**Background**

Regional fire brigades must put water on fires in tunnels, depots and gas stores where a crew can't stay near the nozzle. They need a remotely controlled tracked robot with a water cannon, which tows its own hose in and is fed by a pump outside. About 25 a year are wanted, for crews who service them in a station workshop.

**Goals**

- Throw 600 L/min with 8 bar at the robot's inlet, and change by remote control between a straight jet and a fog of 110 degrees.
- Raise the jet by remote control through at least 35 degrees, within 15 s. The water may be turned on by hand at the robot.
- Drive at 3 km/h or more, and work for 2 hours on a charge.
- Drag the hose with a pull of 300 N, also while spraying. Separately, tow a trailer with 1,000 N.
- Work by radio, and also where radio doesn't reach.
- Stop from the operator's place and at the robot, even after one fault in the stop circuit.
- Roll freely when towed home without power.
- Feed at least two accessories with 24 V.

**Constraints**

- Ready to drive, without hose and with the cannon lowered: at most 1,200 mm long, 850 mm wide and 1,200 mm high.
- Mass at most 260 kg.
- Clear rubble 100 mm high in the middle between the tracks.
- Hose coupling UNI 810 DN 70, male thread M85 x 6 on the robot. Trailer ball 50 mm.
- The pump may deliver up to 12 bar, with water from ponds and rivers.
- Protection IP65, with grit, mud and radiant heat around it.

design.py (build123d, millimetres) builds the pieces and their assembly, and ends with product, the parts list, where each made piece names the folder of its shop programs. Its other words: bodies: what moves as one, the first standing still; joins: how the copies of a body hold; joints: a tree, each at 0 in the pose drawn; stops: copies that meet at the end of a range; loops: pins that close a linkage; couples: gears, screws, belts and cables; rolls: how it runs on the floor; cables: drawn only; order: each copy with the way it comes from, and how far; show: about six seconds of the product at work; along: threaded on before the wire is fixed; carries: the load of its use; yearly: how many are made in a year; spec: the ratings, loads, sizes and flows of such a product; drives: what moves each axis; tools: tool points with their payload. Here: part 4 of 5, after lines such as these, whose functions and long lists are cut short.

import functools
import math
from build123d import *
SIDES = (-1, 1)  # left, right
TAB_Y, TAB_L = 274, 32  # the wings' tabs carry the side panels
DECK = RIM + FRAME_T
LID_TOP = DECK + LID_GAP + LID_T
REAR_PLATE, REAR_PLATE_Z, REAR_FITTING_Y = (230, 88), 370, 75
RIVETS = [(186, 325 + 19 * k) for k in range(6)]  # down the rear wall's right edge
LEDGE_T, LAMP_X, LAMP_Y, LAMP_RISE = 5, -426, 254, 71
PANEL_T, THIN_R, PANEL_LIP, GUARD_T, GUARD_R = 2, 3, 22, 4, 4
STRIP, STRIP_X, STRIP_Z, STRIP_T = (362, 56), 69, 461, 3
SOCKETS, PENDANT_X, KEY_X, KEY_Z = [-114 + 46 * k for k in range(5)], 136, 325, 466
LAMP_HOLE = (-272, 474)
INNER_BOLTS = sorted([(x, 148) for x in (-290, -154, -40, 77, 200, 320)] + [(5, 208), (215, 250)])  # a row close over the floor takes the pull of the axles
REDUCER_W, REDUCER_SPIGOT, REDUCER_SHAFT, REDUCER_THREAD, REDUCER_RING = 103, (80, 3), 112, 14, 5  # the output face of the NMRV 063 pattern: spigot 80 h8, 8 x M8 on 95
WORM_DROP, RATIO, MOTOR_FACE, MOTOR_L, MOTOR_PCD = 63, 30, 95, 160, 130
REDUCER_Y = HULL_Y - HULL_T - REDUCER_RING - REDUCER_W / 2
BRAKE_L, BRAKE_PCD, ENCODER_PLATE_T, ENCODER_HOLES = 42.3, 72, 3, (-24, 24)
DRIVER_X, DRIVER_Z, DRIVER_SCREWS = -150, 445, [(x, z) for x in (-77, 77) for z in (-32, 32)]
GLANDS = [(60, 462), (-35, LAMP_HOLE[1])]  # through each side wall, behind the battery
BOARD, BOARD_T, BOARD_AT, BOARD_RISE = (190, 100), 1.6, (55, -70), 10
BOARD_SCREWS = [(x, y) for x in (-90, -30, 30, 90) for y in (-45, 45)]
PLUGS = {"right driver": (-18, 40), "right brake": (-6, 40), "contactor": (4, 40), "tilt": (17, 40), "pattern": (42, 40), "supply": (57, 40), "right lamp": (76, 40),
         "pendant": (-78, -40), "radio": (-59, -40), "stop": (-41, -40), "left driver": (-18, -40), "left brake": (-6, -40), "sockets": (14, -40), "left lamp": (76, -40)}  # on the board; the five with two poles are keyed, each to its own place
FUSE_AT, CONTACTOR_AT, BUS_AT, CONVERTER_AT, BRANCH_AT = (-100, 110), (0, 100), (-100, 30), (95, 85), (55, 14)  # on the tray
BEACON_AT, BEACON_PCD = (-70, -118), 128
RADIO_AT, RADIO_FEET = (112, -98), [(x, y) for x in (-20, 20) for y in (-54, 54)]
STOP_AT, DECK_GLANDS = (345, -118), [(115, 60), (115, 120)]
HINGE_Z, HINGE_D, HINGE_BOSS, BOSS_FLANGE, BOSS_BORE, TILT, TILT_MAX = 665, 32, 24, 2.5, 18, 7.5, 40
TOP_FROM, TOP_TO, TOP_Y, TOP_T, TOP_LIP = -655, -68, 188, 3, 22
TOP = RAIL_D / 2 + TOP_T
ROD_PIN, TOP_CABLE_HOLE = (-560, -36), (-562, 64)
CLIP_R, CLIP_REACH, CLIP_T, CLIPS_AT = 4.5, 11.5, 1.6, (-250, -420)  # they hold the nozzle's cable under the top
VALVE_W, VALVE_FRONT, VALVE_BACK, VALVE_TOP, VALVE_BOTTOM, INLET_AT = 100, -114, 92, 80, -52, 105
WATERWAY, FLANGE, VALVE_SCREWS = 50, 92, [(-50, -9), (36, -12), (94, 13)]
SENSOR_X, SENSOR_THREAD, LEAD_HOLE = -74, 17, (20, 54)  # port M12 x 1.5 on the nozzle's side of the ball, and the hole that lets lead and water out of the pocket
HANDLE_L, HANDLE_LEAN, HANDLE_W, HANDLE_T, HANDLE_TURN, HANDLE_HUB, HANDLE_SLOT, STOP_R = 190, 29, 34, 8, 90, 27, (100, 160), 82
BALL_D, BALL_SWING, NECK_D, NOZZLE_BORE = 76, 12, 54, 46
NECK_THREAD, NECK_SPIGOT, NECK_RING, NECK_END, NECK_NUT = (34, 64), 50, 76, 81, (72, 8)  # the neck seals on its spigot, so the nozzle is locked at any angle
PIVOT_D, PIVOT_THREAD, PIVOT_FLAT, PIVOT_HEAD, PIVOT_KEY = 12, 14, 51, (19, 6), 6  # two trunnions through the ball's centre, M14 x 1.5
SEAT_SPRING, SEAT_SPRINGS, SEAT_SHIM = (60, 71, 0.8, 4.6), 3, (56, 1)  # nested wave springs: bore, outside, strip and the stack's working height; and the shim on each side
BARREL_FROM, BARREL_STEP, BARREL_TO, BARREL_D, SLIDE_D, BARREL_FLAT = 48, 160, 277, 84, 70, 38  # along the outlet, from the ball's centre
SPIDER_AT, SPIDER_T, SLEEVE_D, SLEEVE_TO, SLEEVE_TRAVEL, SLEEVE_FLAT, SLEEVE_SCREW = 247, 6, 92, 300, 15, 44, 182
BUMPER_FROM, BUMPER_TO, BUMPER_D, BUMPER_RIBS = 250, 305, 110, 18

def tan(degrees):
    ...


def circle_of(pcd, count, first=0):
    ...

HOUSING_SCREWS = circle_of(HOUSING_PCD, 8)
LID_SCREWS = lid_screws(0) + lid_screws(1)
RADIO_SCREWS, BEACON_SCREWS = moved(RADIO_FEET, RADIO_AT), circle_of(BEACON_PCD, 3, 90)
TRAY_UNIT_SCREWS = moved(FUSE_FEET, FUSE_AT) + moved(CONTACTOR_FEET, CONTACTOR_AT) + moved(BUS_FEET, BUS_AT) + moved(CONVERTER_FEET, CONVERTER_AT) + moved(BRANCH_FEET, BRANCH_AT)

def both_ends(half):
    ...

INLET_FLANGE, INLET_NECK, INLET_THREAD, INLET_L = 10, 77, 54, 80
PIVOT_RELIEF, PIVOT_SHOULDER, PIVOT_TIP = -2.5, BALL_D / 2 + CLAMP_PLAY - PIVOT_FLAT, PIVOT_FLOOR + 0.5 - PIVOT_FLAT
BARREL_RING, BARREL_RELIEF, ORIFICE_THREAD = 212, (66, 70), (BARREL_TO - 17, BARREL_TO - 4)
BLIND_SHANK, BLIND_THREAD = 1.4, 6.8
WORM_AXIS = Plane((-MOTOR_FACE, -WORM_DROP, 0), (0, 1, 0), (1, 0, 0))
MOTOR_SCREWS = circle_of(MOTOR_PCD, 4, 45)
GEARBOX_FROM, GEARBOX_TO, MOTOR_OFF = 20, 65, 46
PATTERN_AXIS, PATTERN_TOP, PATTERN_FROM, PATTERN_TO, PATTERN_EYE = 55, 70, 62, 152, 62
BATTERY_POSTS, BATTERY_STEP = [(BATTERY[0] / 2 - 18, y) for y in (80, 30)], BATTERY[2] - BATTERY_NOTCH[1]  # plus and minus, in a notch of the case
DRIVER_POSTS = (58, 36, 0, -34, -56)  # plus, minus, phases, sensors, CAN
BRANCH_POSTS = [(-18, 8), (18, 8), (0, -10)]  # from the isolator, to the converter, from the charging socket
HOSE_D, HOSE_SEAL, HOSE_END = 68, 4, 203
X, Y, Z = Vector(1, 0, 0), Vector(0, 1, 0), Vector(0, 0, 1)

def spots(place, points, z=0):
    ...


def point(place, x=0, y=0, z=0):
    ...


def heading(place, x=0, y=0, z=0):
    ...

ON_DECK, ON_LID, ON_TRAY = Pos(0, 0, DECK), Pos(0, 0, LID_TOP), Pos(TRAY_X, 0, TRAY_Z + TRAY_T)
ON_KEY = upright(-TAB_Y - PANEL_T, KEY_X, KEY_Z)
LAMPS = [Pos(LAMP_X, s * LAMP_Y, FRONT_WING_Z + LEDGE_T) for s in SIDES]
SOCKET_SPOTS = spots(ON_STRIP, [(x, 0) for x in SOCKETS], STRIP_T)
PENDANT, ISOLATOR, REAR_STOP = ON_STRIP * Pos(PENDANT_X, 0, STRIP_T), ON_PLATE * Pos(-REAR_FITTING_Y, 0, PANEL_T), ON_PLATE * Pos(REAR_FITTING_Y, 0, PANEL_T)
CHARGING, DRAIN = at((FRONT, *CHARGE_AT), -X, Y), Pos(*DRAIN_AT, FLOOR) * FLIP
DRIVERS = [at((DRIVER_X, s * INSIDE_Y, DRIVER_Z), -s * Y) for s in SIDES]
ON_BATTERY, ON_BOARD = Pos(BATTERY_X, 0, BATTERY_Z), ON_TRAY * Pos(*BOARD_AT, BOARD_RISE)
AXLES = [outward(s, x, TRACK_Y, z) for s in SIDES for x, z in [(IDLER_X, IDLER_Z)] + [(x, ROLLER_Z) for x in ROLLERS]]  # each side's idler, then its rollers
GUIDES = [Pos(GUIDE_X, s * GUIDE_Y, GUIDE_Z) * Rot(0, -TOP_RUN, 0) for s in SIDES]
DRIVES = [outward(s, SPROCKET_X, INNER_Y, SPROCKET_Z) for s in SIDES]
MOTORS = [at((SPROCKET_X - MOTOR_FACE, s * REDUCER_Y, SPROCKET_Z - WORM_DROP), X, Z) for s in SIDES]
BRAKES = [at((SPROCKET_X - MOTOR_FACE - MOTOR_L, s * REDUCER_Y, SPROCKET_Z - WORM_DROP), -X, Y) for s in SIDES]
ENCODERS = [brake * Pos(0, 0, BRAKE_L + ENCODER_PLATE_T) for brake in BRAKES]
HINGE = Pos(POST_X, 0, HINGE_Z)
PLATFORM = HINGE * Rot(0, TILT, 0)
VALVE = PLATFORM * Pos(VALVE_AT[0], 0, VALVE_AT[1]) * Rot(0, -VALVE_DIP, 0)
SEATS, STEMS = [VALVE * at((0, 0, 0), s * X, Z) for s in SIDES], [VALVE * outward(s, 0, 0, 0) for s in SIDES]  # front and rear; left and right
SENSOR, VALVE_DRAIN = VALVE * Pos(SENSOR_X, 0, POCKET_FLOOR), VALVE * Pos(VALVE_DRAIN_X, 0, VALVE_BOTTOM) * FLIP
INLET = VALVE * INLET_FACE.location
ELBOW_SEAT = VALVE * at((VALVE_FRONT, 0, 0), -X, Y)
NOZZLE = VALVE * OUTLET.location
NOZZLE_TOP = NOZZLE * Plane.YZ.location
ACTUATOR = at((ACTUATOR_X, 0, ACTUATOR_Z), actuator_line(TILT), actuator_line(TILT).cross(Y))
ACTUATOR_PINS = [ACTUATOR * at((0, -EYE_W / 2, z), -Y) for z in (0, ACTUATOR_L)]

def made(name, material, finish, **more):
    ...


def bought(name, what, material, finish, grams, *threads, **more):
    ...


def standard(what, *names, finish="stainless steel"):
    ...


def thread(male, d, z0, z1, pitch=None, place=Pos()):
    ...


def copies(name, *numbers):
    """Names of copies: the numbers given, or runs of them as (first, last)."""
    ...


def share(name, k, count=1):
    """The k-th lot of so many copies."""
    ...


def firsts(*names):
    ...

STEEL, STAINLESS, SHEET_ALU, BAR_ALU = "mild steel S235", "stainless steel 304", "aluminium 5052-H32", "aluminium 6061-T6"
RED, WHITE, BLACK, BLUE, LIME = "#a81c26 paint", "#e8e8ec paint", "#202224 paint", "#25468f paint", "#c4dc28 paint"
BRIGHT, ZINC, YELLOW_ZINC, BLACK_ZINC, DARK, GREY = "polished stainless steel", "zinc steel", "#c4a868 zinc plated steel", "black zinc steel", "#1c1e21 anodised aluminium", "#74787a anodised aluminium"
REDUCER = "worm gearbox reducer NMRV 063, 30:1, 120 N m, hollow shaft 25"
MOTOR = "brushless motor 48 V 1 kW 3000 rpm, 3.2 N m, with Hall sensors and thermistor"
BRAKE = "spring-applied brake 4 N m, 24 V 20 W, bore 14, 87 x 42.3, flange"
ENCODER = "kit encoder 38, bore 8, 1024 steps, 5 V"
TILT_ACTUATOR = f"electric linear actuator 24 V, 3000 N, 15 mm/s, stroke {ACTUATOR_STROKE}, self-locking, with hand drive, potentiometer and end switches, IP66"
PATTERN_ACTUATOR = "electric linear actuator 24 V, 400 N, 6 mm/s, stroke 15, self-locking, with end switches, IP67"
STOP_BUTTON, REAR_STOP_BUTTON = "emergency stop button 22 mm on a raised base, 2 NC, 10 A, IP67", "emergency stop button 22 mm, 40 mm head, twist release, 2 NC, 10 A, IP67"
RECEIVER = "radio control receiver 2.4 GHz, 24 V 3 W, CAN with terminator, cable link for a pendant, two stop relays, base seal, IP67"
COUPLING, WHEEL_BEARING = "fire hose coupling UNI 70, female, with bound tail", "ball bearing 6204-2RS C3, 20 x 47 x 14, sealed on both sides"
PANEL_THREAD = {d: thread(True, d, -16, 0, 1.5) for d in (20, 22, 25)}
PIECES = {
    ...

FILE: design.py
    **made("Valve seat", "PTFE", "white plastic"), **made("Valve plug", BAR_ALU, GREY), **made("Seat retainer", BAR_ALU, GREY), **made("Ball seat", "acetal (POM)", "white plastic"),
    **made("Inlet", BAR_ALU, GREY, threads=[thread(True, 85, INLET_THREAD, INLET_L, 6)]),
    **made("Outlet ball", BAR_ALU, DARK, threads=[thread(True, NECK_D, *NECK_THREAD, 2)]), **made("Neck nut", BAR_ALU, DARK, threads=[thread(False, NECK_D, BARREL_FROM - NECK_NUT[1], BARREL_FROM, 2)]),
    **made("Nozzle barrel", BAR_ALU, "#24344e anodised aluminium", threads=[thread(False, NECK_D, BARREL_FROM, BARREL_RELIEF[0], 2), thread(False, 58, ORIFICE_THREAD[0] - 2, ORIFICE_THREAD[1], 1.5)]),
    **made("Nozzle orifice", BAR_ALU, GREY, threads=[thread(True, 58, ORIFICE_THREAD[0], ORIFICE_THREAD[1] + 2, 1.5)]),
    **made("Spray sleeve", BAR_ALU, "#5d6f9c anodised aluminium"), **made("Nozzle bumper", "rubber EPDM", "#4a4a4e rubber"),
    **made("Pivot screw", STAINLESS, "stainless steel", threads=[thread(True, PIVOT_THREAD, PIVOT_SHOULDER, PIVOT_RELIEF, 1.5)]), **made("Stem bush", "acetal (POM)", "black plastic"),
    **made("Actuator hood", SHEET_ALU, BLACK), **made("Plate rib", STEEL, RED),

    **bought("Track", "rubber track 150 x 64 x 34, steel cords, flame resistant", "rubber", "black rubber", 10000, flexible=True),
    **bought("Reducer housing", REDUCER, "aluminium", "#8d959c paint", 3900, *[thread(False, 8, 0, REDUCER_THREAD, place=p) for face in both_ends(REDUCER_W / 2) for p in spots(face.location, HOUSING_SCREWS)],
             *[thread(False, 8, 0, 14, place=p) for p in spots(WORM_AXIS.location, MOTOR_SCREWS)]),
    **bought("Reducer wheel", REDUCER, "phosphor bronze", "bronze", 1750), **bought("Reducer worm", REDUCER, "steel", "steel", 550),
    **bought("Motor stator", MOTOR, "aluminium", BLACK, 3900, *[thread(False, 4, 0, 13, place=p) for p in spots(Pos(), circle_of(BRAKE_PCD, 3, 180), -MOTOR_L)]),
    **bought("Motor rotor", MOTOR, "steel", "steel", 2000),
    **bought("Brake body", BRAKE, "steel", ZINC, 1083), **bought("Brake disc", BRAKE, "steel", "black linings", 80),
    **bought("Encoder body", ENCODER, "PA6", "black plastic", 25), **bought("Encoder disc", ENCODER, "PC", "clear", 3),
    **bought("Drive bearing outer", "ball bearing 6206-2RS, 30 x 62 x 16", "steel", "steel", 135), **bought("Drive bearing inner", "ball bearing 6206-2RS, 30 x 62 x 16", "steel", "steel", 65),
    **bought("Wheel bearing outer", WHEEL_BEARING, "steel", "steel", 72), **bought("Wheel bearing inner", WHEEL_BEARING, "steel", "steel", 38),
    **bought("Shaft seal", "rotary shaft seal 40 x 68 x 7, type AS, nbr", "rubber", "black rubber", 33),
    **bought("Circlip", "shaft circlip DIN 471 30 x 1.5, groove 28.6 x 1.6", "spring steel", "blackened spring steel", 3, flexible=True),
    **bought("Stem circlip", "bore circlip DIN 472 30 x 1.2, groove 31.4 x 1.3, stainless", "stainless spring steel 301", "stainless steel", 2, flexible=True),
    **bought("Wave spring", "wave spring washer 71 x 60 x 0.8, 4 waves, stainless, free height 5.2, 335 N at 3.0", "stainless spring steel 301", "stainless steel", 7, flexible=True),
    **bought("Spring shim", "shim ring 56 x 72 x 1, DIN 988, stainless", "stainless steel", "stainless steel", 12), **bought("Hood spacer", "spacer sleeve 4.3 x 8 x 8", "aluminium", DARK, 0.8),
    **bought("Pivot bush", "plain bush 12 x 14 x 10, plastic, 80 MPa", "filled pa6 with solid lubricant", "dark grey plastic", 0.6),
    **bought("Strainer", "conical strainer DN 50, slots 2 x 20, stainless", "stainless steel", "stainless steel", 70),
    **bought("Drain valve", "automatic drain valve M10 x 1, shuts over 0.3 bar, 25 bar, stainless", "stainless steel", "stainless steel", 16, thread(True, 10, -9, 0, 1)),
    **bought("Drain valve seal", "sealing ring DIN 7603 A, 10 x 14 x 1, aluminium", "aluminium", "aluminium", 0.2),
    **bought("Handle washer", "large washer M6, 25 x 1.5, stainless", "stainless steel", "blackened steel", 5), **bought("Hinge shim", "shim ring 16 x 22 x 2, DIN 988, stainless", "stainless steel", "stainless steel", 3),
    **bought("Lashing loop", "lashing loop 110 x 10, stainless", "stainless steel", "stainless steel", 55), **bought("Cleat", "horn cleat 66, stainless", "stainless steel", "stainless steel", 55),
    **bought("Wall rivet", "closed blind rivet 4 x 8, dome, stainless", "stainless steel", "stainless steel", 1),
    **bought("Reducer key", "parallel key DIN6885 A 8 x 7 x 50, steel C45", "steel C45", "bright steel", 21), **bought("Hub key", "parallel key DIN6885 A 8 x 7 x 40, stainless A4", "stainless steel", "stainless steel", 17),
    **bought("Tow ball", "tow ball 50 with M16 stud", "steel", "chrome", 820, thread(True, 16, -30, 0)), **bought("Tow pin", "bolt-on tow pin 16 x 54 with M12 stud", "steel", ZINC, 130, thread(True, 12, -26, 0)),
    **bought("Eye bolt", "eye bolt DIN580 M10, 230 kg, stainless A2", "stainless steel", "stainless steel", 93, thread(True, 10, -17, 0)),
    **bought("Battery", "lithium iron phosphate battery 48 V 40 Ah, 80 A, 120 A for 10 s, with protection board and thermistor", "steel", "#2c3e6b paint", 22000),
    **bought("Main fuse", "fuse 80 A 58 V in a covered holder", "PA6", "black plastic", 110), **bought("Contactor", "contactor 100 A 48 V, coil 24 V 4 W, with precharge resistor", "PA6", "grey plastic", 430),
    **bought("Branch fuses", "covered fuse block 58 V, two ways: fuse 10 A and fuse 15 A", "PA6", "black plastic", 70),
    **bought("Pressure sensor", "pressure transmitter 0 to 16 bar, 24 V, 4 to 20 mA, M12 x 1.5, IP67", "stainless steel", "stainless steel", 45, thread(True, 12, -12, 0, 1.5)),
    **bought("Sensor seal", "sealing ring DIN 7603 A, 12 x 18 x 1.5, aluminium", "aluminium", "aluminium", 0.6), **bought("Drain seal", "sealing ring DIN 7603 A, 8 x 14 x 1, copper", "copper", "copper", 0.9),
    **bought("Minus bar", "bus bar 150 A, four M6 studs", "brass", "black plastic", 160), **bought("Converter", "DC converter 48 V to 24 V 15 A, fused, IP67", "aluminium", "aluminium", 520),
    **bought("Motor driver", "brushless motor driver 48 V, 25 A, 50 A peak, CAN, Hall and encoder inputs", "aluminium", DARK, 750),
    **bought("Standoff", "hexagon standoff M3 x 10, male and female", "brass", "nickel", 2, thread(True, 3, -6, 0), thread(False, 3, BOARD_RISE - 6, BOARD_RISE)),
    **bought("Gland", "cable gland M20 x 1.5 with sealing washer and an insert for its cables, IP68", "PA6", "black plastic", 10, thread(True, 20, -12, 0, 1.5)), **bought("Breather", "pressure vent M20 x 1.5, IP67", "PA6", "black plastic", 8, PANEL_THREAD[20]),
    **bought("Gland nut", "panel nut M20 x 1.5", "PA6", "black plastic", 2, thread(False, 20, 0, 5, 1.5)), **bought("Socket nut", "panel nut M20 x 1.5, brass", "brass", "nickel", 11, thread(False, 20, 0, 5, 1.5)),
    **bought("Large panel nut", "panel nut M25 x 1.5, brass", "brass", "nickel", 12, thread(False, 25, 0, 5, 1.5)),
    **bought("Socket", "sealed panel socket M20, 4 poles, 24 V 4 A, with cap and potted leads, IP68 front and back", "PA6", "black plastic", 30, PANEL_THREAD[20]),
    **bought("Charging socket", "keyed charging socket M25, 2 poles, 60 V 20 A, finger-proof, with cap, IP68", "PA6", "black plastic", 50, PANEL_THREAD[25]),
    **bought("Pendant socket", "sealed panel socket M25, 12 poles, with its bridging plug and potted leads, IP68 front and back", "PA6", "black plastic", 80, PANEL_THREAD[25]),
    **bought("Key switch", "rotary start switch M20, 24 V 16 A, with potted leads, IP67 front and back", "PA6", "black plastic", 45, PANEL_THREAD[20]),
    **bought("Isolator", "battery isolator switch M25, 48 V 100 A, IP67", "PA6", "#5a3a1c plastic", 140, PANEL_THREAD[25]),
    **bought("Grommet", "rubber grommet 6.4 x 9.5 x 2", "rubber", "black rubber", 1), **bought("Top grommet", "rubber grommet 10 x 14 x 3", "rubber", "black rubber", 1),
    **bought("Lamp housing", "LED work lamp 24 V 12 W, IP67", "aluminium", BLACK, 280, thread(True, 8, -18, 0)), **bought("Lamp lens", "LED work lamp 24 V 12 W, IP67", "PC", "clear", 18),
    **bought("Beacon base", "LED beacon 24 V 8 W, blue, IP66", "PC", "white plastic", 330), **bought("Beacon lens", "LED beacon 24 V 8 W, blue, IP66", "PC", "#3040e0 plastic", 80),
    **bought("Radio", RECEIVER, "aluminium", "#d4d6da paint", 650), **bought("Radio aerial", RECEIVER, "PC", "black plastic", 40),
    **bought("Stop button body", STOP_BUTTON, "PA6", "#4a2420 plastic", 110, PANEL_THREAD[22]), **bought("Stop button head", STOP_BUTTON, "PA6", "#7c1418 plastic", 25),
    **bought("Rear stop button body", REAR_STOP_BUTTON, "PA6", "black plastic", 42, PANEL_THREAD[22]), **bought("Rear stop button head", REAR_STOP_BUTTON, "PA6", "#7c1418 plastic", 14),
    **bought("Stop button nut", "panel nut M22 x 1.5", "PA6", "grey plastic", 4, thread(False, 22, 0, 6, 1.5)),
    **{k: v for n in ("Wall nut", "Deck nut", "Beacon nut") for k, v in bought(n, "closed self-clinching nut M5, hole 6.4, body 8 x 9.8", "steel", ZINC, 3, thread(False, 5, -BLIND_SHANK, BLIND_THREAD - BLIND_SHANK)).items()},
    **{k: v for n in ("Foot nut", "Drain nut") for k, v in bought(n, "hexagon weld nut DIN929 M8", "steel", RED, 6, thread(False, 8, -0.9, 6.5)).items()},
    **bought("Lid spacer", "spacer ring 5.3 x 10 x 2", "stainless steel", "stainless steel", 1),
    **bought("Cable clip", "P-clip 6 mm, band 12 wide, rubber-lined, M5", "stainless steel", "stainless steel", 4),
    **bought("Rubber rest", "slit rubber sleeve 25 x 32 x 26", "rubber", "black rubber", 10),
    **bought("Hinge bush", "flanged plain bush 16 x 18 x 17, flange 24, plastic", "filled pa6 with solid lubricant", "dark grey plastic", 1.6),
    **bought("Actuator housing", TILT_ACTUATOR, "aluminium", "aluminium", 1450), **bought("Actuator rod", TILT_ACTUATOR, "stainless steel", "chrome", 560),
    **bought("Pattern actuator housing", PATTERN_ACTUATOR, "aluminium", BLACK, 260), **bought("Pattern actuator rod", PATTERN_ACTUATOR, "stainless steel", "chrome", 70),
    **bought("Hose nut", COUPLING, "brass", "brass", 950, thread(False, 85, INLET_THREAD - 4, INLET_L, 6)), **bought("Hose tail", COUPLING, "aluminium", "#4b4440 paint", 600),
    **bought("Hose seal", "coupling gasket UNI 70, 64 x 84 x 5", "rubber EPDM", "black rubber", 11),
    **standard("ORING 66x3.5", "Retainer O-ring", "Flange O-ring", "Ball O-ring", finish="black rubber"), **standard("ORING 50x2.5", "Seat O-ring", finish="black rubber"), **standard("ORING 18x2", "Stem O-ring", finish="black rubber"),
    **standard("ORING 46x2", "Neck O-ring", finish="black rubber"), **standard("ORING 30x2.5", "Radio O-ring", finish="black rubber"),
    **standard("ORING 68x3.5", "Gallery O-ring", finish="black rubber"), **standard("ORING 68x2", "Socket O-ring", finish="black rubber"), **standard("ORING 64x3.5", "Sleeve O-ring", finish="black rubber"),
    **standard("ISO4017 M10x30", "Axle bolt", "Slide bolt", finish=YELLOW_ZINC), **standard("ISO4017 M10x30", "Frame bolt", finish=BLACK_ZINC), **standard("ISO4017 M10x25", "Hub bolt", finish=BLACK_ZINC),
    **standard("ISO4017 M8x10", "Drain screw"), **standard("ISO4017 M10x35", "Hitch bolt", finish=ZINC), **standard("ISO4017 M8x20", "Bracket bolt", "Monitor bolt"),
    **standard("ISO7040 M10", "Frame nut", "Hitch nut", "Eye nut", "Stem nut"), **standard("ISO7040 M16", "Tow ball nut"), **standard("ISO7040 M12", "Tow pin nut"),
    **standard("ISO7040 M8", "Lamp nut", "Bracket nut"), **standard("ISO10511 M4", "Strip nut", "Cleat nut"), **standard("ISO7089 M10", "Axle washer", finish=YELLOW_ZINC),
    **standard("ISO4035 M16", "Tension nut", finish=BLACK_ZINC), **standard("ISO7089 M16", "Tension washer", finish=BLACK_ZINC),
    **standard("ISO7040 M5", "Clip nut"), **standard("CLINCH M5", "Panel nut", "Tray nut", finish=ZINC), **standard("ISO10642 M5x20", "Guide screw"), **standard("ISO4026 M6x8", "Pin screw"), **standard("DIN6799 8", "Pin clip"),
    **standard("ISO4762 M8x55", "Wheel screw", finish=BLACK_ZINC), **standard("ISO4762 M8x40", "Housing screw"), **standard("ISO4762 M8x25", "Motor screw"), **standard("ISO4762 M8x20", "Foot screw"), **standard("ISO4762 M8x16", "Battery screw"),
    **standard("ISO4762 M6x25", "Elbow screw", "Sleeve screw"), **standard("ISO4762 M6x20", "Inlet screw"), **standard("ISO4762 M6x10", "Stop screw"), **standard("ISO4762 M5x35", "Clamp screw"),
    **standard("ISO4762 M4x55", "Brake screw"), **standard("ISO4762 M4x50", "Pattern screw"), **standard("ISO4762 M3x6", "Encoder screw", "Board screw"),
    **standard("ISO7380 M8x25", "Grip screw"), **standard("ISO7380 M6x12", "Handle screw"), **standard("ISO7380 M5x16", "Lid screw"), **standard("ISO7380 M5x14", "Radio screw"),
    **standard("ISO7380 M5x12", "Mudguard screw", "Driver screw", "Beacon screw", "Clip screw"), **standard("ISO7380 M5x10", "Unit screw", "Rear plate screw"), **standard("ISO7380 M5x8", "Tray screw", "Panel screw", "Loop screw"),
    **standard("ISO7380 M5x6", "Valve screw"), **standard("ISO7380 M4x25", "Cleat screw"), **standard("ISO7380 M4x12", "Strip screw"), **standard("ISO7380 M4x10", "Cover screw"),
}

# What moves, and what holds

HANDS = ("left", "right")
WHEEL_NAMES = [f"{hand} {wheel}" for hand in HANDS for wheel in ("idler", "front roller", "middle roller", "rear roller")]
WHEEL_COPIES = ["Idler-1", *copies("Roller", (1, 3)), "Idler-2", *copies("Roller", (4, 6))]
HULL = ["Hull floor-1", "Front wall-1", "Rear wall-1", "Deck frame-1"]
PLATFORM_TUBES = ["Hinge tube-1", "Platform front-1", *copies("Platform cross tube", (1, 3))]

BODIES = {
    "hull": HULL,
    **{f"{hand} sprocket": [c for name, count in (("Reducer wheel", 1), ("Output shaft", 1), ("Circlip", 1), ("Reducer key", 1), ("Hub key", 1), ("Hub", 1), ("Sprocket", 1), ("Wheel ring", 1), ("Wheel screw", 6), ("Hub cap", 1),
                                                   ("Hub bolt", 1), ("Drive bearing inner", 2)) for c in share(name, k, count)] for k, hand in enumerate(HANDS)},
    **{f"{hand} motor": [f"{name}-{k + 1}" for name in ("Motor rotor", "Reducer worm", "Brake disc", "Encoder disc")] for k, hand in enumerate(HANDS)},
    **{name: [WHEEL_COPIES[k], *share("Wheel bearing outer", k, 2)] for k, name in enumerate(WHEEL_NAMES)},
    "platform": PLATFORM_TUBES + firsts("Platform top", "Top grommet", "Platform lug", "Rear bracket", "Front bracket", "Valve body", "Valve cover", "Seat retainer", "Retainer O-ring", "Gallery O-ring", "Pressure sensor", "Sensor seal",
                                        "Drain valve", "Drain valve seal", "Strainer", "Inlet", "Hose seal", "Hose nut", "Hose tail", "Elbow", "Ball seat", "Socket O-ring", "Ball O-ring", "Ball clamp")
    + ["Actuator pin-2", "Pin clip-2"] + [c for name, count in (("Hinge boss", 2), ("Hinge bush", 2), ("Platform side", 2), ("Bracket bolt", 4), ("Bracket nut", 4), ("Monitor bolt", 4), ("Cover screw", 6), ("Stop screw", 4),
                                                                 ("Flange O-ring", 2), ("Inlet screw", 4), ("Elbow screw", 4), ("Clamp screw", 6), ("Pivot screw", 2), ("Spring shim", 2), ("Wave spring", SEAT_SPRINGS), ("Valve screw", 2 * len(VALVE_SCREWS)),
                                                                 ("Valve seat", 2), ("Seat O-ring", 2), ("Stem bush", 2), ("Stem circlip", 2),
                                                                 ("Cable clip", 2), ("Clip screw", 2), ("Clip nut", 2), ("Cleat", 2), ("Cleat screw", 4), ("Cleat nut", 4)) for c in share(name, 0, count)],
    "actuator": ["Actuator housing-1"],
    "actuator rod": ["Actuator rod-1"],
    "valve": firsts("Valve plug", "Handle grip") + [c for name in ("Valve stem", "Stem O-ring", "Handle arm", "Handle washer", "Handle screw", "Grip screw") for c in copies(name, 1, 2)],
    "nozzle": firsts("Outlet ball", "Neck O-ring", "Neck nut", "Nozzle barrel", "Sleeve O-ring", "Nozzle spider", "Nozzle orifice", "Nozzle stem", "Stem nut", "Pattern actuator housing", "Actuator hood")
    + copies("Pivot bush", 1, 2) + copies("Hood spacer", (1, 4)) + copies("Pattern screw", (1, 4)),
    "sleeve": firsts("Spray sleeve", "Nozzle bumper", "Pattern actuator rod", "Sleeve screw"),
}

WELDS = [("Hull floor-1", "Front wall-1"), ("Hull floor-1", "Rear wall-1"), ("Deck frame-1", "Front wall-1"), ("Deck frame-1", "Rear wall-1"), ("Hull beam-1", "Rear wall-1"), ("Hull beam-2", "Front wall-1"),
         ("Hull beam-1", "Hull floor-1"), ("Drain nut-1", "Hull floor-1"), ("Deck frame-1", "Deck rib-1"), ("Deck frame-1", "Actuator lug-1"), *[(nut, "Deck frame-1") for nut in copies("Foot nut", (1, 8))],
         ("Platform top-1", "Platform lug-1"), ("Platform cross tube-3", "Platform lug-1"), ("Platform top-1", "Platform cross tube-2"), ("Platform top-1", "Platform cross tube-3")]
for n in (1, 2):
    WELDS += [(f"Hull side-{n}", other) for other in HULL + [f"Tray ledge-{n}", "Hull beam-1", "Hull beam-2", "Deck rib-1", "Battery bar-1", "Battery bar-2"]]
    WELDS += [(f"Lamp ledge-{n}", "Front wall-1"), (f"Tension cam-{n}", f"Tension shaft-{n}"), (f"Plate rib-{n}", f"{HANDS[n - 1].title()} track plate-1")]
    WELDS += [(f"Side rail-{n}", other) for other in (f"Rail foot-{n}", f"Post-{n}", "Front cross tube-1")] + [(f"Post-{n}", other) for other in (f"Rail foot-{n + 2}", f"Post head-{n}", "Rear cross tube-1")]
    WELDS += [(f"Platform side-{n}", other) for other in PLATFORM_TUBES] + [(f"Hinge boss-{n}", "Hinge tube-1")]

PRESSES = [(f"{a}-{n}", f"{b}-{n}") for a, b in (("Shaft seal", "Bearing housing"), ("Hinge bush", "Hinge boss"), ("Encoder disc", "Motor rotor")) for n in (1, 2)]
PRESSES += [(ring, f"{seat}-{k + 1}") for name, seat in (("Drive bearing outer", "Bearing housing"), ("Drive bearing inner", "Output shaft")) for k in range(2) for ring in share(name, k, 2)]
PRESSES += [(ring, wheel) for k, wheel in enumerate(WHEEL_COPIES) for ring in share("Wheel bearing outer", k, 2)]
PRESSES += [(bush, "Outlet ball-1") for bush in copies("Pivot bush", 1, 2)]
CLINCHED = {"Hull side-1": copies("Wall nut", (1, 4), (9, 12)), "Hull side-2": copies("Wall nut", (5, 8), (13, 16)), "Front wall-1": copies("Panel nut", 1, 2, 5, 6), "Rear wall-1": copies("Panel nut", 3, 4, 7, 8) + copies("Wall nut", (17, 20)),
            "Deck frame-1": copies("Deck nut", (1, len(LID_SCREWS + RADIO_SCREWS))), "Front lid-1": copies("Beacon nut", (1, 3)), "Tray-1": copies("Tray nut", (1, len(TRAY_UNIT_SCREWS)))}
PRESSES += [(nut, sheet) for sheet, nuts in CLINCHED.items() for nut in nuts]
RIVETED = [(rivet, "Rear wall-1") for rivet in copies("Wall rivet", (1, len(RIVETS)))]

# Inner plates, bearing housings, hitches and eye bolts are bedded on sealant, and their bolts go in with it.
# Screws in tapped holes, but for the wheel screws, and the orifice go in with threadlocker; O-rings, wheel screws and the hubs' pilots are greased. None of this is listed as a join
GLUED = [("Lamp lens-1", "Lamp housing-1"), ("Lamp lens-2", "Lamp housing-2"), ("Beacon lens-1", "Beacon base-1"),  # bonded as sold
         ("Rear plate-1", "Rear wall-1"), ("Front gasket-1", "Deck frame-1"), ("Rear gasket-1", "Deck frame-1"), ("Type plate-1", "Left panel-1"),
         ("Nozzle bumper-1", "Spray sleeve-1"), ("Rubber rest-1", "Front cross tube-1"), ("Rubber rest-2", "Front cross tube-1")]


def joint(name, kind, on, moves, place, axis, **more):
    return {"name": name, "type": kind, "on": on, "moves": moves, "at": point(place), "axis": [round(v, 5) for v in axis], **more}


TILT_RANGE = [-TILT, TILT_MAX - TILT]

JOINTS = [
    *[joint(f"{hand} sprocket", "hinge", "hull", f"{hand} sprocket", DRIVES[k], -Y) for k, hand in enumerate(HANDS)],
    *[joint(f"{hand} motor", "hinge", "hull", f"{hand} motor", MOTORS[k], X) for k, hand in enumerate(HANDS)],
    *[joint(name, "hinge", "hull", name, AXLES[k], -Y) for k, name in enumerate(WHEEL_NAMES)],  # each idler also slides, to tension its track, and is then clamped by four bolts
    joint("tilt", "hinge", "hull", "platform", HINGE, Y, range=TILT_RANGE),
    joint("actuator swing", "hinge", "hull", "actuator", ACTUATOR, Y),
    joint("actuator stroke", "slide", "actuator", "actuator rod", ACTUATOR, heading(ACTUATOR, z=1)),
    joint("valve", "hinge", "platform", "valve", VALVE, Y, range=[-HANDLE_TURN, 0], holds_by=["Valve seat-1", "Valve plug-1"]),
    joint("outlet", "hinge", "platform", "nozzle", NOZZLE, Y, range=[-BALL_SWING, BALL_SWING], holds_by=["Ball seat-1", "Outlet ball-1"]),
    joint("spray pattern", "slide", "nozzle", "sleeve", NOZZLE, heading(NOZZLE, z=1), range=[0, SLEEVE_TRAVEL]),
]

COUPLES = [{"follows": f"{hand} motor", "drive": f"{hand} sprocket", "ratio": RATIO, "between": [f"Reducer worm-{k + 1}", f"Reducer wheel-{k + 1}"], "unit": True} for k, hand in enumerate(HANDS)]
COUPLES += [{"follows": name, "drive": f"{HANDS[k // 4]} sprocket", "between": [WHEEL_COPIES[k], f"Sprocket-{k // 4 + 1}"], "belt": f"Track-{k // 4 + 1}"} for k, name in enumerate(WHEEL_NAMES)]

# Tracks: 3.2 N m x 30 x 0.74 = 70 N m at 100 rpm, which is 0.96 m/s; the drivers' limit of 42 A keeps peaks to 118, under the reducer's 120. Tilt: 3,000 N at 15 mm/s on a lever of 175 at level and 280 at the top.
DRIVEN = [{"joint": f"{hand} sprocket", "by": [f"Motor stator-{k + 1}", f"Motor rotor-{k + 1}"], "rated": 70, "peak": 118, "speed": 600, "brake": True} for k, hand in enumerate(HANDS)]
DRIVEN += [{"joint": "tilt", "by": ["Actuator housing-1", "Actuator rod-1"], "rated": 520, "peak": 520, "speed": 3, "brake": True},  # both actuators hold by their self-locking screws, and have no brake
           {"joint": "spray pattern", "by": ["Pattern actuator housing-1", "Pattern actuator rod-1"], "rated": 400, "peak": 400, "speed": 6, "brake": True}]

# Order of assembly


def put(names, way=Z, travel=60):
    return {"put": [names] if isinstance(names, str) else names, "from": [round(v, 5) for v in way], "travel": travel}


def lead(names, *moves):
    """Puts copies in by several straight moves, listed from their place outward."""
    return {"put": [names] if isinstance(names, str) else names, "path": [[round(v, 3) for v in move] for move in moves]}


def group(name, first, *steps):
    return {"group": name, "steps": [{"put": [first] if isinstance(first, str) else first}, *steps]}


def stretch(*names):
    return {"put": list(names), "in_place": "opened"}


def with_nuts(sheet, *lots):
    """A sheet, and the nuts that go into it while it is loose; each lot is (copies, the side that they come from)."""
    return group(sheet, sheet, *[put(nuts, way, 20) for nuts, way in lots])


def axis_of(place):
    return Vector(heading(place, z=1))


def gearmotor_steps(k):
    n, out = k + 1, SIDES[k] * Y
    return [
        group(f"{HANDS[k]} gearmotor", [f"Reducer {part}-{n}" for part in ("housing", "wheel", "worm")],
              put([f"Motor stator-{n}", f"Motor rotor-{n}"], -X), put(share("Motor screw", k, 4), -X, 200), put([f"Brake body-{n}", f"Brake disc-{n}"], -X, 80), put(f"Encoder plate-{n}", -X),
              put(share("Brake screw", k, 3), -X, 80), put([f"Encoder body-{n}", f"Encoder disc-{n}"], -X), put(share("Encoder screw", k, 2), -X), put(f"Reducer ring-{n}", out)),
        lead(f"@{HANDS[k]} gearmotor", -REDUCER_Y * out, (-410, 0, 70), 400 * Z),
        group(f"{HANDS[k]} output", f"Bearing housing-{n}",
              put([f"Drive bearing {ring}-{2 * n}" for ring in ("outer", "inner")], out), put(f"Output shaft-{n}", out, 180), put([f"Drive bearing {ring}-{2 * n - 1}" for ring in ("outer", "inner")], -out, 120),
              put(f"Circlip-{n}", -out, 120), put(f"Shaft seal-{n}", out, 90), put([f"Reducer key-{n}", f"Hub key-{n}"], X)),
        put(f"@{HANDS[k]} output", out, 200), put(share("Housing screw", k, 8), out, 150),
        put(f"Hub-{n}", out, 80), put(f"Sprocket-{n}", out, 110),
    ]


def running_gear_steps(k):
    n, out, plate = k + 1, SIDES[k] * Y, f"{HANDS[k].title()} track plate-1"
    steps = [group(f"{HANDS[k]} tensioner", f"Tension shaft-{n}", put(f"Tension cam-{n}", out, 120)), put(f"@{HANDS[k]} tensioner", out, 200)]
    for w in range(4 * k, 4 * k + 4):
        inner, outer = ([f"Wheel bearing {ring}-{2 * w + end}" for ring in ("outer", "inner")] for end in (1, 2))
        steps.append(group(WHEEL_NAMES[w], WHEEL_COPIES[w], put(inner, -out), put(f"Axle-{w + 1}", out, 170), put(outer, out), put(f"Axle spacer-{2 * w + 1}", -out), put(f"Axle spacer-{2 * w + 2}", out)))
    inboard, outboard = ([6 * k + end for end in ends] for ends in ((1, 3, 5), (2, 4, 6)))
    return steps + [
        *[put(f"@{name}", -Z, 200) for name in WHEEL_NAMES[4 * k:4 * k + 3]], put(copies("Axle washer", *inboard[:2]), -out), put(copies("Axle bolt", *inboard[:2]), -out),
        put(f"Slide plate-{2 * n - 1}", -out), put(f"Tension bar-{n}", out, 200), put(share("Slide bolt", 2 * k, 2), -out),
        {"put": [f"Track-{n}"], "in_place": "wound"},  # idler run back and rear roller out leave 87 of slack; the lugs need 47 to pass the idler's rim, and slide into the sprocket from the side
        put(f"Wheel ring-{n}", out), put(share("Wheel screw", k, 6), out, 90), put(f"Hub cap-{n}", out), put(f"Hub bolt-{n}", out),
        lead(f"@{WHEEL_NAMES[4 * k + 3]}", (-50, 0, 30), 200 * out), put(f"Axle washer-{inboard[2]}", -out), put(f"Axle bolt-{inboard[2]}", -out),
        group(plate, plate, put(f"Plate rib-{n}", out), put(f"Lashing loop-{n}"), put(share("Loop screw", k, 2))), put(f"@{plate}", out), put(copies("Axle washer", *outboard), out), put(copies("Axle bolt", *outboard), out),
        put(f"Slide plate-{2 * n}", out), put(share("Slide bolt", 2 * k + 1, 2), out), put(f"Tension washer-{n}", out), put(f"Tension nut-{n}", out),
    ]


def both_sides(*steps):
    """Steps (name, copies a side, 1 from outside or -1 from inside) for the left side, then for the right."""
    return [put(share(name, k, count), way * s * Y) for k, s in enumerate(SIDES) for name, count, way in steps]


UP_PLATFORM, UP_VALVE, UP_HOSE, UP_JET, UP_ELBOW = (axis_of(place) for place in (PLATFORM, VALVE, INLET, NOZZLE, ELBOW_SEAT))
ORDER = [
    {"put": ["Hull floor-1"]}, put("Drain nut-1", -Z),
    *[step for k, s in enumerate(SIDES) for step in (with_nuts(f"Hull side-{k + 1}", (share("Wall nut", k, 4), -s * Y), (share("Wall nut", k + 2, 4), s * Y)), put(f"@Hull side-{k + 1}", Z, 150))],
    put(copies("Battery bar", 1, 2), Z, 350), *[lead(f"Tray ledge-{k + 1}", -30 * s * Y, 200 * Z) for k, s in enumerate(SIDES)],
    with_nuts("Front wall-1", (copies("Panel nut", 1, 2), Y), (copies("Panel nut", 5, 6), -Y)), put("@Front wall-1", -X, 150),
    with_nuts("Rear wall-1", (copies("Panel nut", 3, 4), Y), (copies("Panel nut", 7, 8), -Y), (copies("Wall nut", (17, 20)), -X)), put("@Rear wall-1", X, 150),
    *[lead(f"Hull beam-{k + 1}", 30 * s * X, 380 * Z) for k, s in enumerate(SIDES)], put(copies("Lamp ledge", 1, 2), -X, 100),
    with_nuts("Deck frame-1", (CLINCHED["Deck frame-1"] + copies("Foot nut", (1, 8)) + ["Deck rib-1"], -Z)), put("@Deck frame-1"), put("Actuator lug-1"),
    put("Drain seal-1", -Z), put("Drain screw-1", -Z), put(copies("Wall rivet", (1, len(RIVETS))), X, 20),
    put("Left inner plate-1", -Y, 120), put("Right inner plate-1", Y, 120), *both_sides(("Frame bolt", len(INNER_BOLTS), 1)),
    *[step for k, s in enumerate(SIDES) for nuts in [share("Frame nut", k, len(INNER_BOLTS))] for step in (lead(nuts[:4], -60 * s * Y, 400 * Z), lead(nuts[4:], -60 * s * Y, -300 * X, 400 * Z))],
    put(copies("Track guide", 1, 2), axis_of(GUIDES[0])), put(copies("Guide screw", (1, 4)), axis_of(GUIDES[0])),
    put("Hitch-1", X), put(share("Hitch bolt", 0, 4), X, 100), put(share("Hitch nut", 0, 4), -X), put("Hitch-2", -X), put(share("Hitch bolt", 1, 4), -X, 100), put(share("Hitch nut", 1, 4), X),
    put(copies("Eye bolt", 1, 2), X), *[lead(f"Eye nut-{k + 1}", -80 * X, -60 * s * Y, 300 * Z) for k, s in enumerate(SIDES)],
    *[lead(f"{hand.title()} mudguard-1", 6 * s * Y, -45 * Z, 200 * s * Y) for hand, s in zip(HANDS, SIDES)], *both_sides(("Mudguard screw", 4, 1)),
    *gearmotor_steps(0), *gearmotor_steps(1), *running_gear_steps(0), *running_gear_steps(1),
    group("tray", "Tray-1", put(CLINCHED["Tray-1"], -Z), put(firsts("Main fuse", "Contactor", "Minus bar", "Converter", "Branch fuses")), put(copies("Unit screw", (1, len(TRAY_UNIT_SCREWS)))),
          put(copies("Standoff", (1, len(BOARD_SCREWS)))), put("Control board-1"), put(copies("Board screw", (1, len(BOARD_SCREWS))))),
    lead("@tray", 5 * Z, -280 * X, 200 * Z), put(copies("Tray screw", (1, 4)), Z, 200),
    *[step for k, s in enumerate(SIDES) for step in (lead(f"Motor driver-{k + 1}", -60 * s * Y, 150 * Z), put(share("Driver screw", k, 4), -s * Y))],
    put(copies("Gland", 1, 2), -Y, 100), put(["Gland-3", "Breather-1"], Y, 100), *[lead(copies("Gland nut", *nuts), -60 * s * Y, -60 * X, 150 * Z) for nuts, s in zip(((1, 2), (3, 6)), SIDES)],
    put(copies("Gland", 4, 5)), lead(copies("Gland nut", 4, 5), -30 * Z, -120 * X, 150 * Z),
    put("Rear plate-1", X), put(copies("Rear plate screw", (1, 4)), X), put(firsts("Isolator", "Rear stop button body", "Rear stop button head"), X), put(["Large panel nut-2", "Stop button nut-2"], -X),
    put("Charging socket-1", -X), lead("Large panel nut-3", 70 * X, -60 * Y, 180 * Z), put("Battery-1", Z, 400), put(copies("Battery screw", (1, 4)), Z, 400),
    put(firsts("Tow ball", "Tow pin"), Z), put(firsts("Tow ball nut", "Tow pin nut"), -Z),
    group("strip", "Socket strip-1", put(copies("Socket", (1, 5)) + ["Pendant socket-1"], -Y), put(copies("Socket nut", (1, 5)) + ["Large panel nut-1"], Y)),
    group("left panel", "Left panel-1", put("@strip", -Y), put(copies("Strip screw", (1, 4)), -Y), put(copies("Strip nut", (1, 4)), Y), put(firsts("Key switch", "Type plate"), -Y), put("Socket nut-6", Y), put("Grommet-1", -Y)),
    put("@left panel", -Y, 100), group("right panel", "Right panel-1", put("Grommet-2", Y)), put("@right panel", Y, 100), *both_sides(("Panel screw", 4, 1)),
    *[put([f"Lamp housing-{n}", f"Lamp lens-{n}"]) for n in (1, 2)], put(copies("Lamp nut", 1, 2), -Z, 30),
    group("front lid", "Front lid-1", put(CLINCHED["Front lid-1"], -Z), put(firsts("Beacon base", "Beacon lens")), put(copies("Beacon screw", (1, 3)), Z, 130)),
    group("rear lid", "Rear lid-1", put(firsts("Stop button body", "Stop button head")), put("Stop button nut-1", -Z)),
    put(firsts("Front gasket", "Rear gasket")), put(copies("Lid spacer", (1, len(LID_SCREWS)))), put("@front lid", Z, 100), put("@rear lid", Z, 100), put(copies("Lid screw", (1, len(LID_SCREWS)))),
    put("Radio O-ring-1"), put(firsts("Radio", "Radio aerial")), put(copies("Radio screw", (1, 4)), Z, 130),
    group("rail", copies("Rail foot", (1, 4)), put(copies("Post", 1, 2)), put("Rear cross tube-1"), put("Front cross tube-1"), put("Side rail-1", -Y), put("Side rail-2", Y), put(copies("Post head", 1, 2)), stretch(*copies("Rubber rest", 1, 2))),
    put("@rail", Z, 150), put(copies("Foot screw", (1, 8)), Z, 200),
    put(firsts("Actuator housing", "Actuator rod"), Z, 200), put("Actuator pin-1", Y), put("Pin clip-1", -Vector(heading(ACTUATOR_PINS[0], x=1)), 20),
    group("platform", "Platform top-1", put(copies("Platform cross tube", (1, 3)), -UP_PLATFORM), put("Platform lug-1", -UP_PLATFORM), put("Platform side-1", -Y), put("Platform side-2", Y),
          put("Platform front-1", heading(PLATFORM, x=-1)), put("Hinge tube-1", heading(PLATFORM, x=1)), *both_sides(("Hinge boss", 1, 1), ("Hinge bush", 1, 1)),
          put(firsts("Front bracket", "Top grommet"), UP_PLATFORM), put(copies("Bracket bolt", 3, 4), UP_PLATFORM, 100), put(copies("Bracket nut", 3, 4), -UP_PLATFORM),
          put(copies("Clip screw", 1, 2), UP_PLATFORM), put(copies("Cable clip", 1, 2), -UP_PLATFORM), put(copies("Clip nut", 1, 2), -UP_PLATFORM),
          put(copies("Cleat", 1, 2), UP_PLATFORM), put(copies("Cleat screw", (1, 4)), UP_PLATFORM), put(copies("Cleat nut", (1, 4)), -UP_PLATFORM)),
    put("@platform", Z, 150), put(copies("Hinge shim", 1, 2)), *both_sides(("Hinge pin", 1, 1)), put(copies("Pin screw", 1, 2)), put("Actuator pin-2", Y), put("Pin clip-2", -Vector(heading(ACTUATOR_PINS[1], x=1)), 20),
    group("baffle", "Nozzle stem-1", put("Nozzle orifice-1", -UP_JET), put("Nozzle spider-1", -UP_JET), put("Stem nut-1", -UP_JET)),
    group("nozzle", "Nozzle barrel-1", stretch("Sleeve O-ring-1"), put("@baffle", UP_JET), put("Spray sleeve-1", UP_JET, 130), put("Nozzle bumper-1", UP_JET),
          put(firsts("Pattern actuator housing", "Pattern actuator rod"), axis_of(NOZZLE_TOP)), put(copies("Hood spacer", (1, 4)), axis_of(NOZZLE_TOP)), put("Actuator hood-1", axis_of(NOZZLE_TOP)),
          put(copies("Pattern screw", (1, 4)) + ["Sleeve screw-1"], axis_of(NOZZLE_TOP))),
    *[group(f"{end} seat", f"Valve seat-{k + 1}", put(f"Seat O-ring-{k + 1}", axis_of(SEATS[k]))) for k, end in enumerate(("front", "rear"))],
    group("retainer", "Seat retainer-1", stretch("Retainer O-ring-1", "Gallery O-ring-1"), put("@front seat", -UP_ELBOW)),
    *[group(f"{hand} stem", f"Valve stem-{k + 1}", stretch(f"Stem O-ring-{k + 1}")) for k, hand in enumerate(HANDS)],
    group("ball", "Outlet ball-1", stretch("Neck O-ring-1"), *both_sides(("Pivot bush", 1, 1)), put("Ball clamp-1", UP_JET, 110), *both_sides(("Pivot screw", 1, 1))),
    group("ball seat", "Ball seat-1", stretch("Socket O-ring-1", "Ball O-ring-1")),
    group("monitor", "Valve body-1", put("@rear seat", UP_ELBOW, 170), put("Valve plug-1", UP_ELBOW, 170), put("@retainer", UP_ELBOW, 110),
          *[put(f"@{hand} stem", s * Y) for hand, s in zip(HANDS, SIDES)], *both_sides(("Stem bush", 1, 1), ("Stem circlip", 1, 1), ("Valve screw", len(VALVE_SCREWS), 1)),
          put("Drain valve seal-1", -UP_VALVE), put("Drain valve-1", -UP_VALVE),
          put("Sensor seal-1", UP_VALVE), put("Pressure sensor-1", UP_VALVE), put("Valve cover-1", UP_VALVE), put(copies("Cover screw", (1, 6)), UP_VALVE),
          put("Handle arm-1", -Y), put("Handle grip-1", Y, 110), put("Handle arm-2", Y), *both_sides(("Handle washer", 1, 1), ("Handle screw", 1, 1), ("Grip screw", 1, 1), ("Stop screw", 2, 1)),
          put(firsts("Flange O-ring", "Strainer"), UP_HOSE), put("Inlet-1", UP_HOSE, 100), put(copies("Inlet screw", (1, 4)), UP_HOSE, 100),
          put("Flange O-ring-2", UP_ELBOW), put("Elbow-1", UP_ELBOW), *[lead(share("Elbow screw", k, 2), 28 * UP_ELBOW, 100 * s * Y) for k, s in enumerate(SIDES)],
          put("Spring shim-1", UP_JET), *[put(spring, UP_JET) for spring in copies("Wave spring", (1, SEAT_SPRINGS))], put("Spring shim-2", UP_JET), put("@ball seat", UP_JET), put("@ball", UP_JET), put(copies("Clamp screw", (1, 6)), UP_JET, 100),
          put("Neck nut-1", UP_JET), put("@nozzle", UP_JET),
          put("Rear bracket-1", -UP_VALVE), put(copies("Monitor bolt", 1, 2), -UP_VALVE, 30)),  # the monitor is then tried at 18 bar, open under a cap and shut
    put("@monitor", UP_PLATFORM, 100), put("Monitor bolt-3", -Y), put("Monitor bolt-4", Y), put(copies("Bracket bolt", 1, 2), UP_PLATFORM, 40), *[lead(f"Bracket nut-{k + 1}", -75 * UP_PLATFORM, 400 * s * Y) for k, s in enumerate(SIDES)],
    put("Hose seal-1", UP_HOSE), put(firsts("Hose nut", "Hose tail"), UP_HOSE),
]

# Cables; a lead of several cores is drawn as one


def rounded(corners, r, body="hull"):
    """Points and headings along straight runs between the corners, with bends of that radius."""
    corners = [Vector(*c) for c in corners]
    runs = [(b - a).normalized() for a, b in zip(corners, corners[1:])]
    marks = [(corners[0], runs[0])]
    for corner, before, after in zip(corners[1:], runs, runs[1:]):
        cut = r * tan(before.get_angle(after) / 2)
        marks += [(corner - before * cut, before), (corner + after * cut, after)]
    marks.append((corners[-1], runs[-1]))
    return [[body, [round(v, 1) for v in p], [round(v, 3) for v in way]] for k, (p, way) in enumerate(marks) if not k or (p - marks[k - 1][0]).length > 1]


def cable(d, colour, *corners, then=()):
    return {"d": d, "finish": f"{colour} rubber", "through": rounded(corners, 3.6 * d) + list(then)}


def over(start, z, *rest):
    """Up from a terminal to that height, on through places (x, y), and down to the last."""
    return [start, (*start[:2], z), *[(*p[:2], z) for p in rest], rest[-1]]


def mark(body, place, position, way):
    return [body, point(place, *position), heading(place, *way)]


def plug(name):
    return point(ON_BOARD, *PLUGS[name], BOARD_T + 9)


def to_driver(start, z, k, post):
    """Up from a terminal, forward, and out to a driver's post."""
    end = point(DRIVERS[k], DRIVER_POSTS[post], 0, 40)
    return [start, (*start[:2], z), (end[0], end[1] - 52 * SIDES[k], end[2]), end]


def socket_back(x):
    return STRIP_X + x, -TAB_Y - PANEL_T - STRIP_T + 26, STRIP_Z


BATTERY_PLUS, BATTERY_MINUS = (point(ON_BATTERY, *post, BATTERY_STEP + 14) for post in BATTERY_POSTS)
FUSE_IN, FUSE_OUT = (point(ON_TRAY, FUSE_AT[0] + x, FUSE_AT[1], 32) for x in (-35, 35))
CONTACTOR_OUT, CONTACTOR_IN = (point(ON_TRAY, CONTACTOR_AT[0] + x, CONTACTOR_AT[1], 58) for x in (-14, 14))
MINUS = [point(ON_TRAY, BUS_AT[0] + x, BUS_AT[1], 24) for x in (-24, -8, 8, 24)]
CONVERTER = [point(ON_TRAY, CONVERTER_AT[0] + 38, CONVERTER_AT[1] + y, 32) for y in (25, 5, -25)]  # 48 V, minus, 24 V
ISOLATOR_IN, ISOLATOR_OUT = (point(ISOLATOR, y, 0, -46) for y in (5, -5))
BRANCH_IN, BRANCH_CONVERTER, BRANCH_CHARGE = (point(ON_TRAY * Pos(*BRANCH_AT), *post, 32) for post in BRANCH_POSTS)
CHARGE_PLUS, CHARGE_MINUS = (point(CHARGING, 0, y, -26) for y in (-3, 3))
REAR_STOP_BACK, RISER_X = point(REAR_STOP, z=-47), -40  # the drive's cables rise between battery and tray
HARNESS_X, HARNESS_Z = GLANDS[0]

CABLES = [
    cable(7, "red", *over(BATTERY_PLUS, 490, FUSE_IN)),
    cable(7, "red", *over(FUSE_OUT, 412, (70, 55), (330, 10))[:-1], (370, ISOLATOR_IN[1], REAR_PLATE_Z), ISOLATOR_IN),
    cable(7, "red", *over(CONTACTOR_IN, 436, (300, 0))[:-1], (360, ISOLATOR_OUT[1], REAR_PLATE_Z), ISOLATOR_OUT),
    cable(7, "black", *over(BATTERY_MINUS, 490, MINUS[0])),
    *[cable(6, "red", *to_driver(CONTACTOR_OUT, z, k, 0)) for k, z in enumerate((462, 445))],
    *[cable(6, "black", *to_driver(MINUS[1 + k], z, k, 1)) for k, z in enumerate((415, 425))],
    cable(7, "red", *over(CONTACTOR_IN, 444, BRANCH_IN)),
    cable(3, "red", *over(BRANCH_CONVERTER, 398, CONVERTER[0])),
    cable(3, "black", *over(MINUS[3], 392, (200, 40), CONVERTER[1])),
    cable(4, "black", *over(CONVERTER[1], 404, plug("supply"))),
    cable(4, "orange", CHARGE_PLUS, (RISER_X, *CHARGE_PLUS[1:]), (BRANCH_CHARGE[0], CHARGE_PLUS[1], 410), (*BRANCH_CHARGE[:2], 410), BRANCH_CHARGE),
    cable(4, "black", CHARGE_MINUS, (RISER_X, *CHARGE_MINUS[1:]), (92, CHARGE_MINUS[1], 396), (92, MINUS[3][1], 396), (*MINUS[3][:2], 396), MINUS[3]),
    cable(4, "grey", *over(plug("contactor"), 424, point(ON_TRAY, CONTACTOR_AT[0] + 20, CONTACTOR_AT[1] - 20, 50))),
    cable(5, "grey", *over(plug("stop"), 420, (*STOP_AT, LID_TOP - 44))),
    cable(5, "grey", (STOP_AT[0] + 5, STOP_AT[1], LID_TOP - 44), (STOP_AT[0] + 5, STOP_AT[1], 420), (385, REAR_STOP_BACK[1], REAR_PLATE_Z), REAR_STOP_BACK),
    cable(6, "grey", plug("radio"), (*plug("radio")[:2], 410), (*RADIO_AT, 470), (*RADIO_AT, DECK)),
]
for k, (hand, s) in enumerate(zip(HANDS, SIDES)):
    phases, sensors = (point(MOTORS[k], 64, s * y, -105) for y in (14, -14))
    phase_post, sensor_post = (point(DRIVERS[k], DRIVER_POSTS[post], 0, 40) for post in (2, 3))
    brake, encoder, lamp = point(BRAKES[k], 0, -48, 25), point(ENCODERS[k], 0, -24, 10), point(LAMPS[k], 26, 0, LAMP_RISE)
    CABLES += [
        cable(9, "orange", phases, (RISER_X, *phases[1:]), (RISER_X, phases[1], 372), (phase_post[0], s * 85, 372), (phase_post[0], s * 85, DRIVER_Z), phase_post),
        cable(4, "grey", sensors, (RISER_X, *sensors[1:]), (RISER_X, sensors[1], 358), (sensor_post[0], s * 130, 358), (sensor_post[0], s * 130, DRIVER_Z - 2), (*sensor_post[:2], DRIVER_Z - 2)),
        cable(4, "grey", encoder, (*encoder[:2], 240), (RISER_X - 8, encoder[1], 240), (RISER_X - 8, encoder[1], 350), (sensor_post[0], s * 122, 350), (sensor_post[0], s * 122, DRIVER_Z + 2), (*sensor_post[:2], DRIVER_Z + 2)),
        cable(4, "black", *over(brake, 290, (RISER_X + 8, brake[1]))[:-1], (RISER_X + 8, brake[1], 432), (*plug(f"{hand} brake")[:2], 432), plug(f"{hand} brake")),
        cable(4, "violet", *to_driver(plug(f"{hand} driver"), 474, k, 4)),
        cable(6, "black", lamp, (lamp[0] + 18, *lamp[1:]), (-350, s * 288, 440), (-312, s * 302, LAMP_HOLE[1]), *[(x, s * y, LAMP_HOLE[1]) for x, y in ((LAMP_HOLE[0], 302), (LAMP_HOLE[0], 245), (GLANDS[1][0], 245), (GLANDS[1][0], 70))],
              (*plug(f"{hand} lamp")[:2], 468), plug(f"{hand} lamp")),
    ]

# The side bay, and the two leads that are plugged in outside
BEACON_LEAD = (BEACON_AT[0], BEACON_AT[1] - 56, LID_TOP + 12)
SOCKET_CAPS = [point(place, z=23) for place in SOCKET_SPOTS]
CABLES += [
    cable(4, "grey", *over(plug("sockets"), HARNESS_Z - 2.1, (HARNESS_X - 2.1, -140))[:-1], (HARNESS_X - 2.1, -228, HARNESS_Z - 2.1), socket_back(SOCKETS[2] + 3)),
    cable(4, "yellow", *over(plug("pendant"), HARNESS_Z + 2.1, (HARNESS_X - 2.1, -125))[:-1], (HARNESS_X - 2.1, -236, HARNESS_Z + 2.1), (130, -212, 490), (STRIP_X + PENDANT_X + 3, -212, 475), socket_back(PENDANT_X + 3)),
    *[cable(4, "red", start, (*start[:2], 455 + dz), *[(HARNESS_X + 2.1, y, HARNESS_Z + dz) for y in (-150, -238)], (130, -215, 480 + dz), (KEY_X, -215, KEY_Z + dz), point(ON_KEY, 0, dz, -36))
      for start, dz in ((CONVERTER[2], 2.1), (plug("supply"), -2.1))],
    *[cable(4, "grey", socket_back(a + 3), (STRIP_X + a + 3, -235, STRIP_Z - 8), (STRIP_X + b - 3, -235, STRIP_Z - 8), socket_back(b - 3)) for a, b in zip(SOCKETS, SOCKETS[1:] + [PENDANT_X])],
    cable(5, "black", SOCKET_CAPS[3], (SOCKET_CAPS[3][0], -322, STRIP_Z), (50, -305, DECK + 14), (0, -255, DECK + 6), (BEACON_AT[0], -225, BEACON_LEAD[2]), BEACON_LEAD),
    cable(5, "black", SOCKET_CAPS[4], (SOCKET_CAPS[4][0], -341, STRIP_Z - 6), (STRIP_X + PENDANT_X, -341, STRIP_Z - 6), point(PENDANT, z=42)),
]

# Up through the deck: to the tilt actuator, and past the hinge to the nozzle
TILT_GLAND, NOZZLE_GLAND = ((*place, DECK + 24) for place in DECK_GLANDS)
CLIPPED = TOP - TOP_T - CLIP_R
UNDER_TOP = [point(PLATFORM, x, TOP_CABLE_HOLE[1], z) for x, z in ((-110, -20), (-165, -20), (CLIPS_AT[0] + 35, CLIPPED), (CLIPS_AT[1] - 35, CLIPPED), (-500, -20), (TOP_CABLE_HOLE[0], -20), (TOP_CABLE_HOLE[0], 120))]
CABLES += [
    cable(7, "black", *over(plug("tilt"), 452, TILT_GLAND), then=[["hull", [150, 60, 567], [1, 0, 0]], ["hull", [185, 60, 567], [1, 0, 0]], ["hull", [215, 30, 569], [0, -1, 0]], ["hull", [185, 0, 576], [-1, 0, 0.3]],
                                                                   mark("actuator", ACTUATOR, (-MOTOR_OFF, 0, GEARBOX_FROM - 10), (0, 0, 1))]),
    cable(6, "black", *over(plug("pattern"), 446, NOZZLE_GLAND), then=[["hull", [150, 120, 565], [1, 0, 0]], ["hull", [305, 110, 565], [1, -0.1, 0]], ["hull", [345, 90, 598], [0.6, -0.3, 1]], *rounded(UNDER_TOP, 21, "platform"), mark("platform", PLATFORM, (-566, 36, 184), (-0.5, -1, 0.6)),
                                                                      mark("nozzle", NOZZLE, (PATTERN_AXIS + 5, 0, PATTERN_FROM - 16), (0, 0, 1))]),
    {"d": 3, "finish": "black rubber", "through": [mark("platform", SENSOR, (8.5, 0, 18), (1, 0, 0)), mark("platform", VALVE, (-30, 8, 64), (0, 1, -0.5)), *[mark("platform", VALVE, (x, *LEAD_HOLE), (-1, 0, 0)) for x in (-52, VALVE_FRONT - 20)],
                                                   mark("platform", VALVE, (-250, 22, 68), (-1, 0, 0.35)), mark("nozzle", NOZZLE, (PATTERN_AXIS + 5, 4, PATTERN_FROM - 16), (0, 0, 1))]},  # on in two cores of the nozzle's cable
]
HOSE = {"d": HOSE_D, "finish": "#96505a rubber", "through": [mark("platform", INLET, (0, 0, HOSE_END - 28), (0, 0, 1)), mark("platform", INLET, (0, 0, HOSE_END + 20), (0, 0, 1)),
                                                            ["hull", [700, -30, 680], [0.6, -0.25, -0.75]], ["hull", [900, -205, 355], [0.5, -0.5, -0.7]], ["hull", [1260, -600, HOSE_D / 2], [0.7, -0.7, 0]]]}

JET = point(NOZZLE, z=BUMPER_TO)
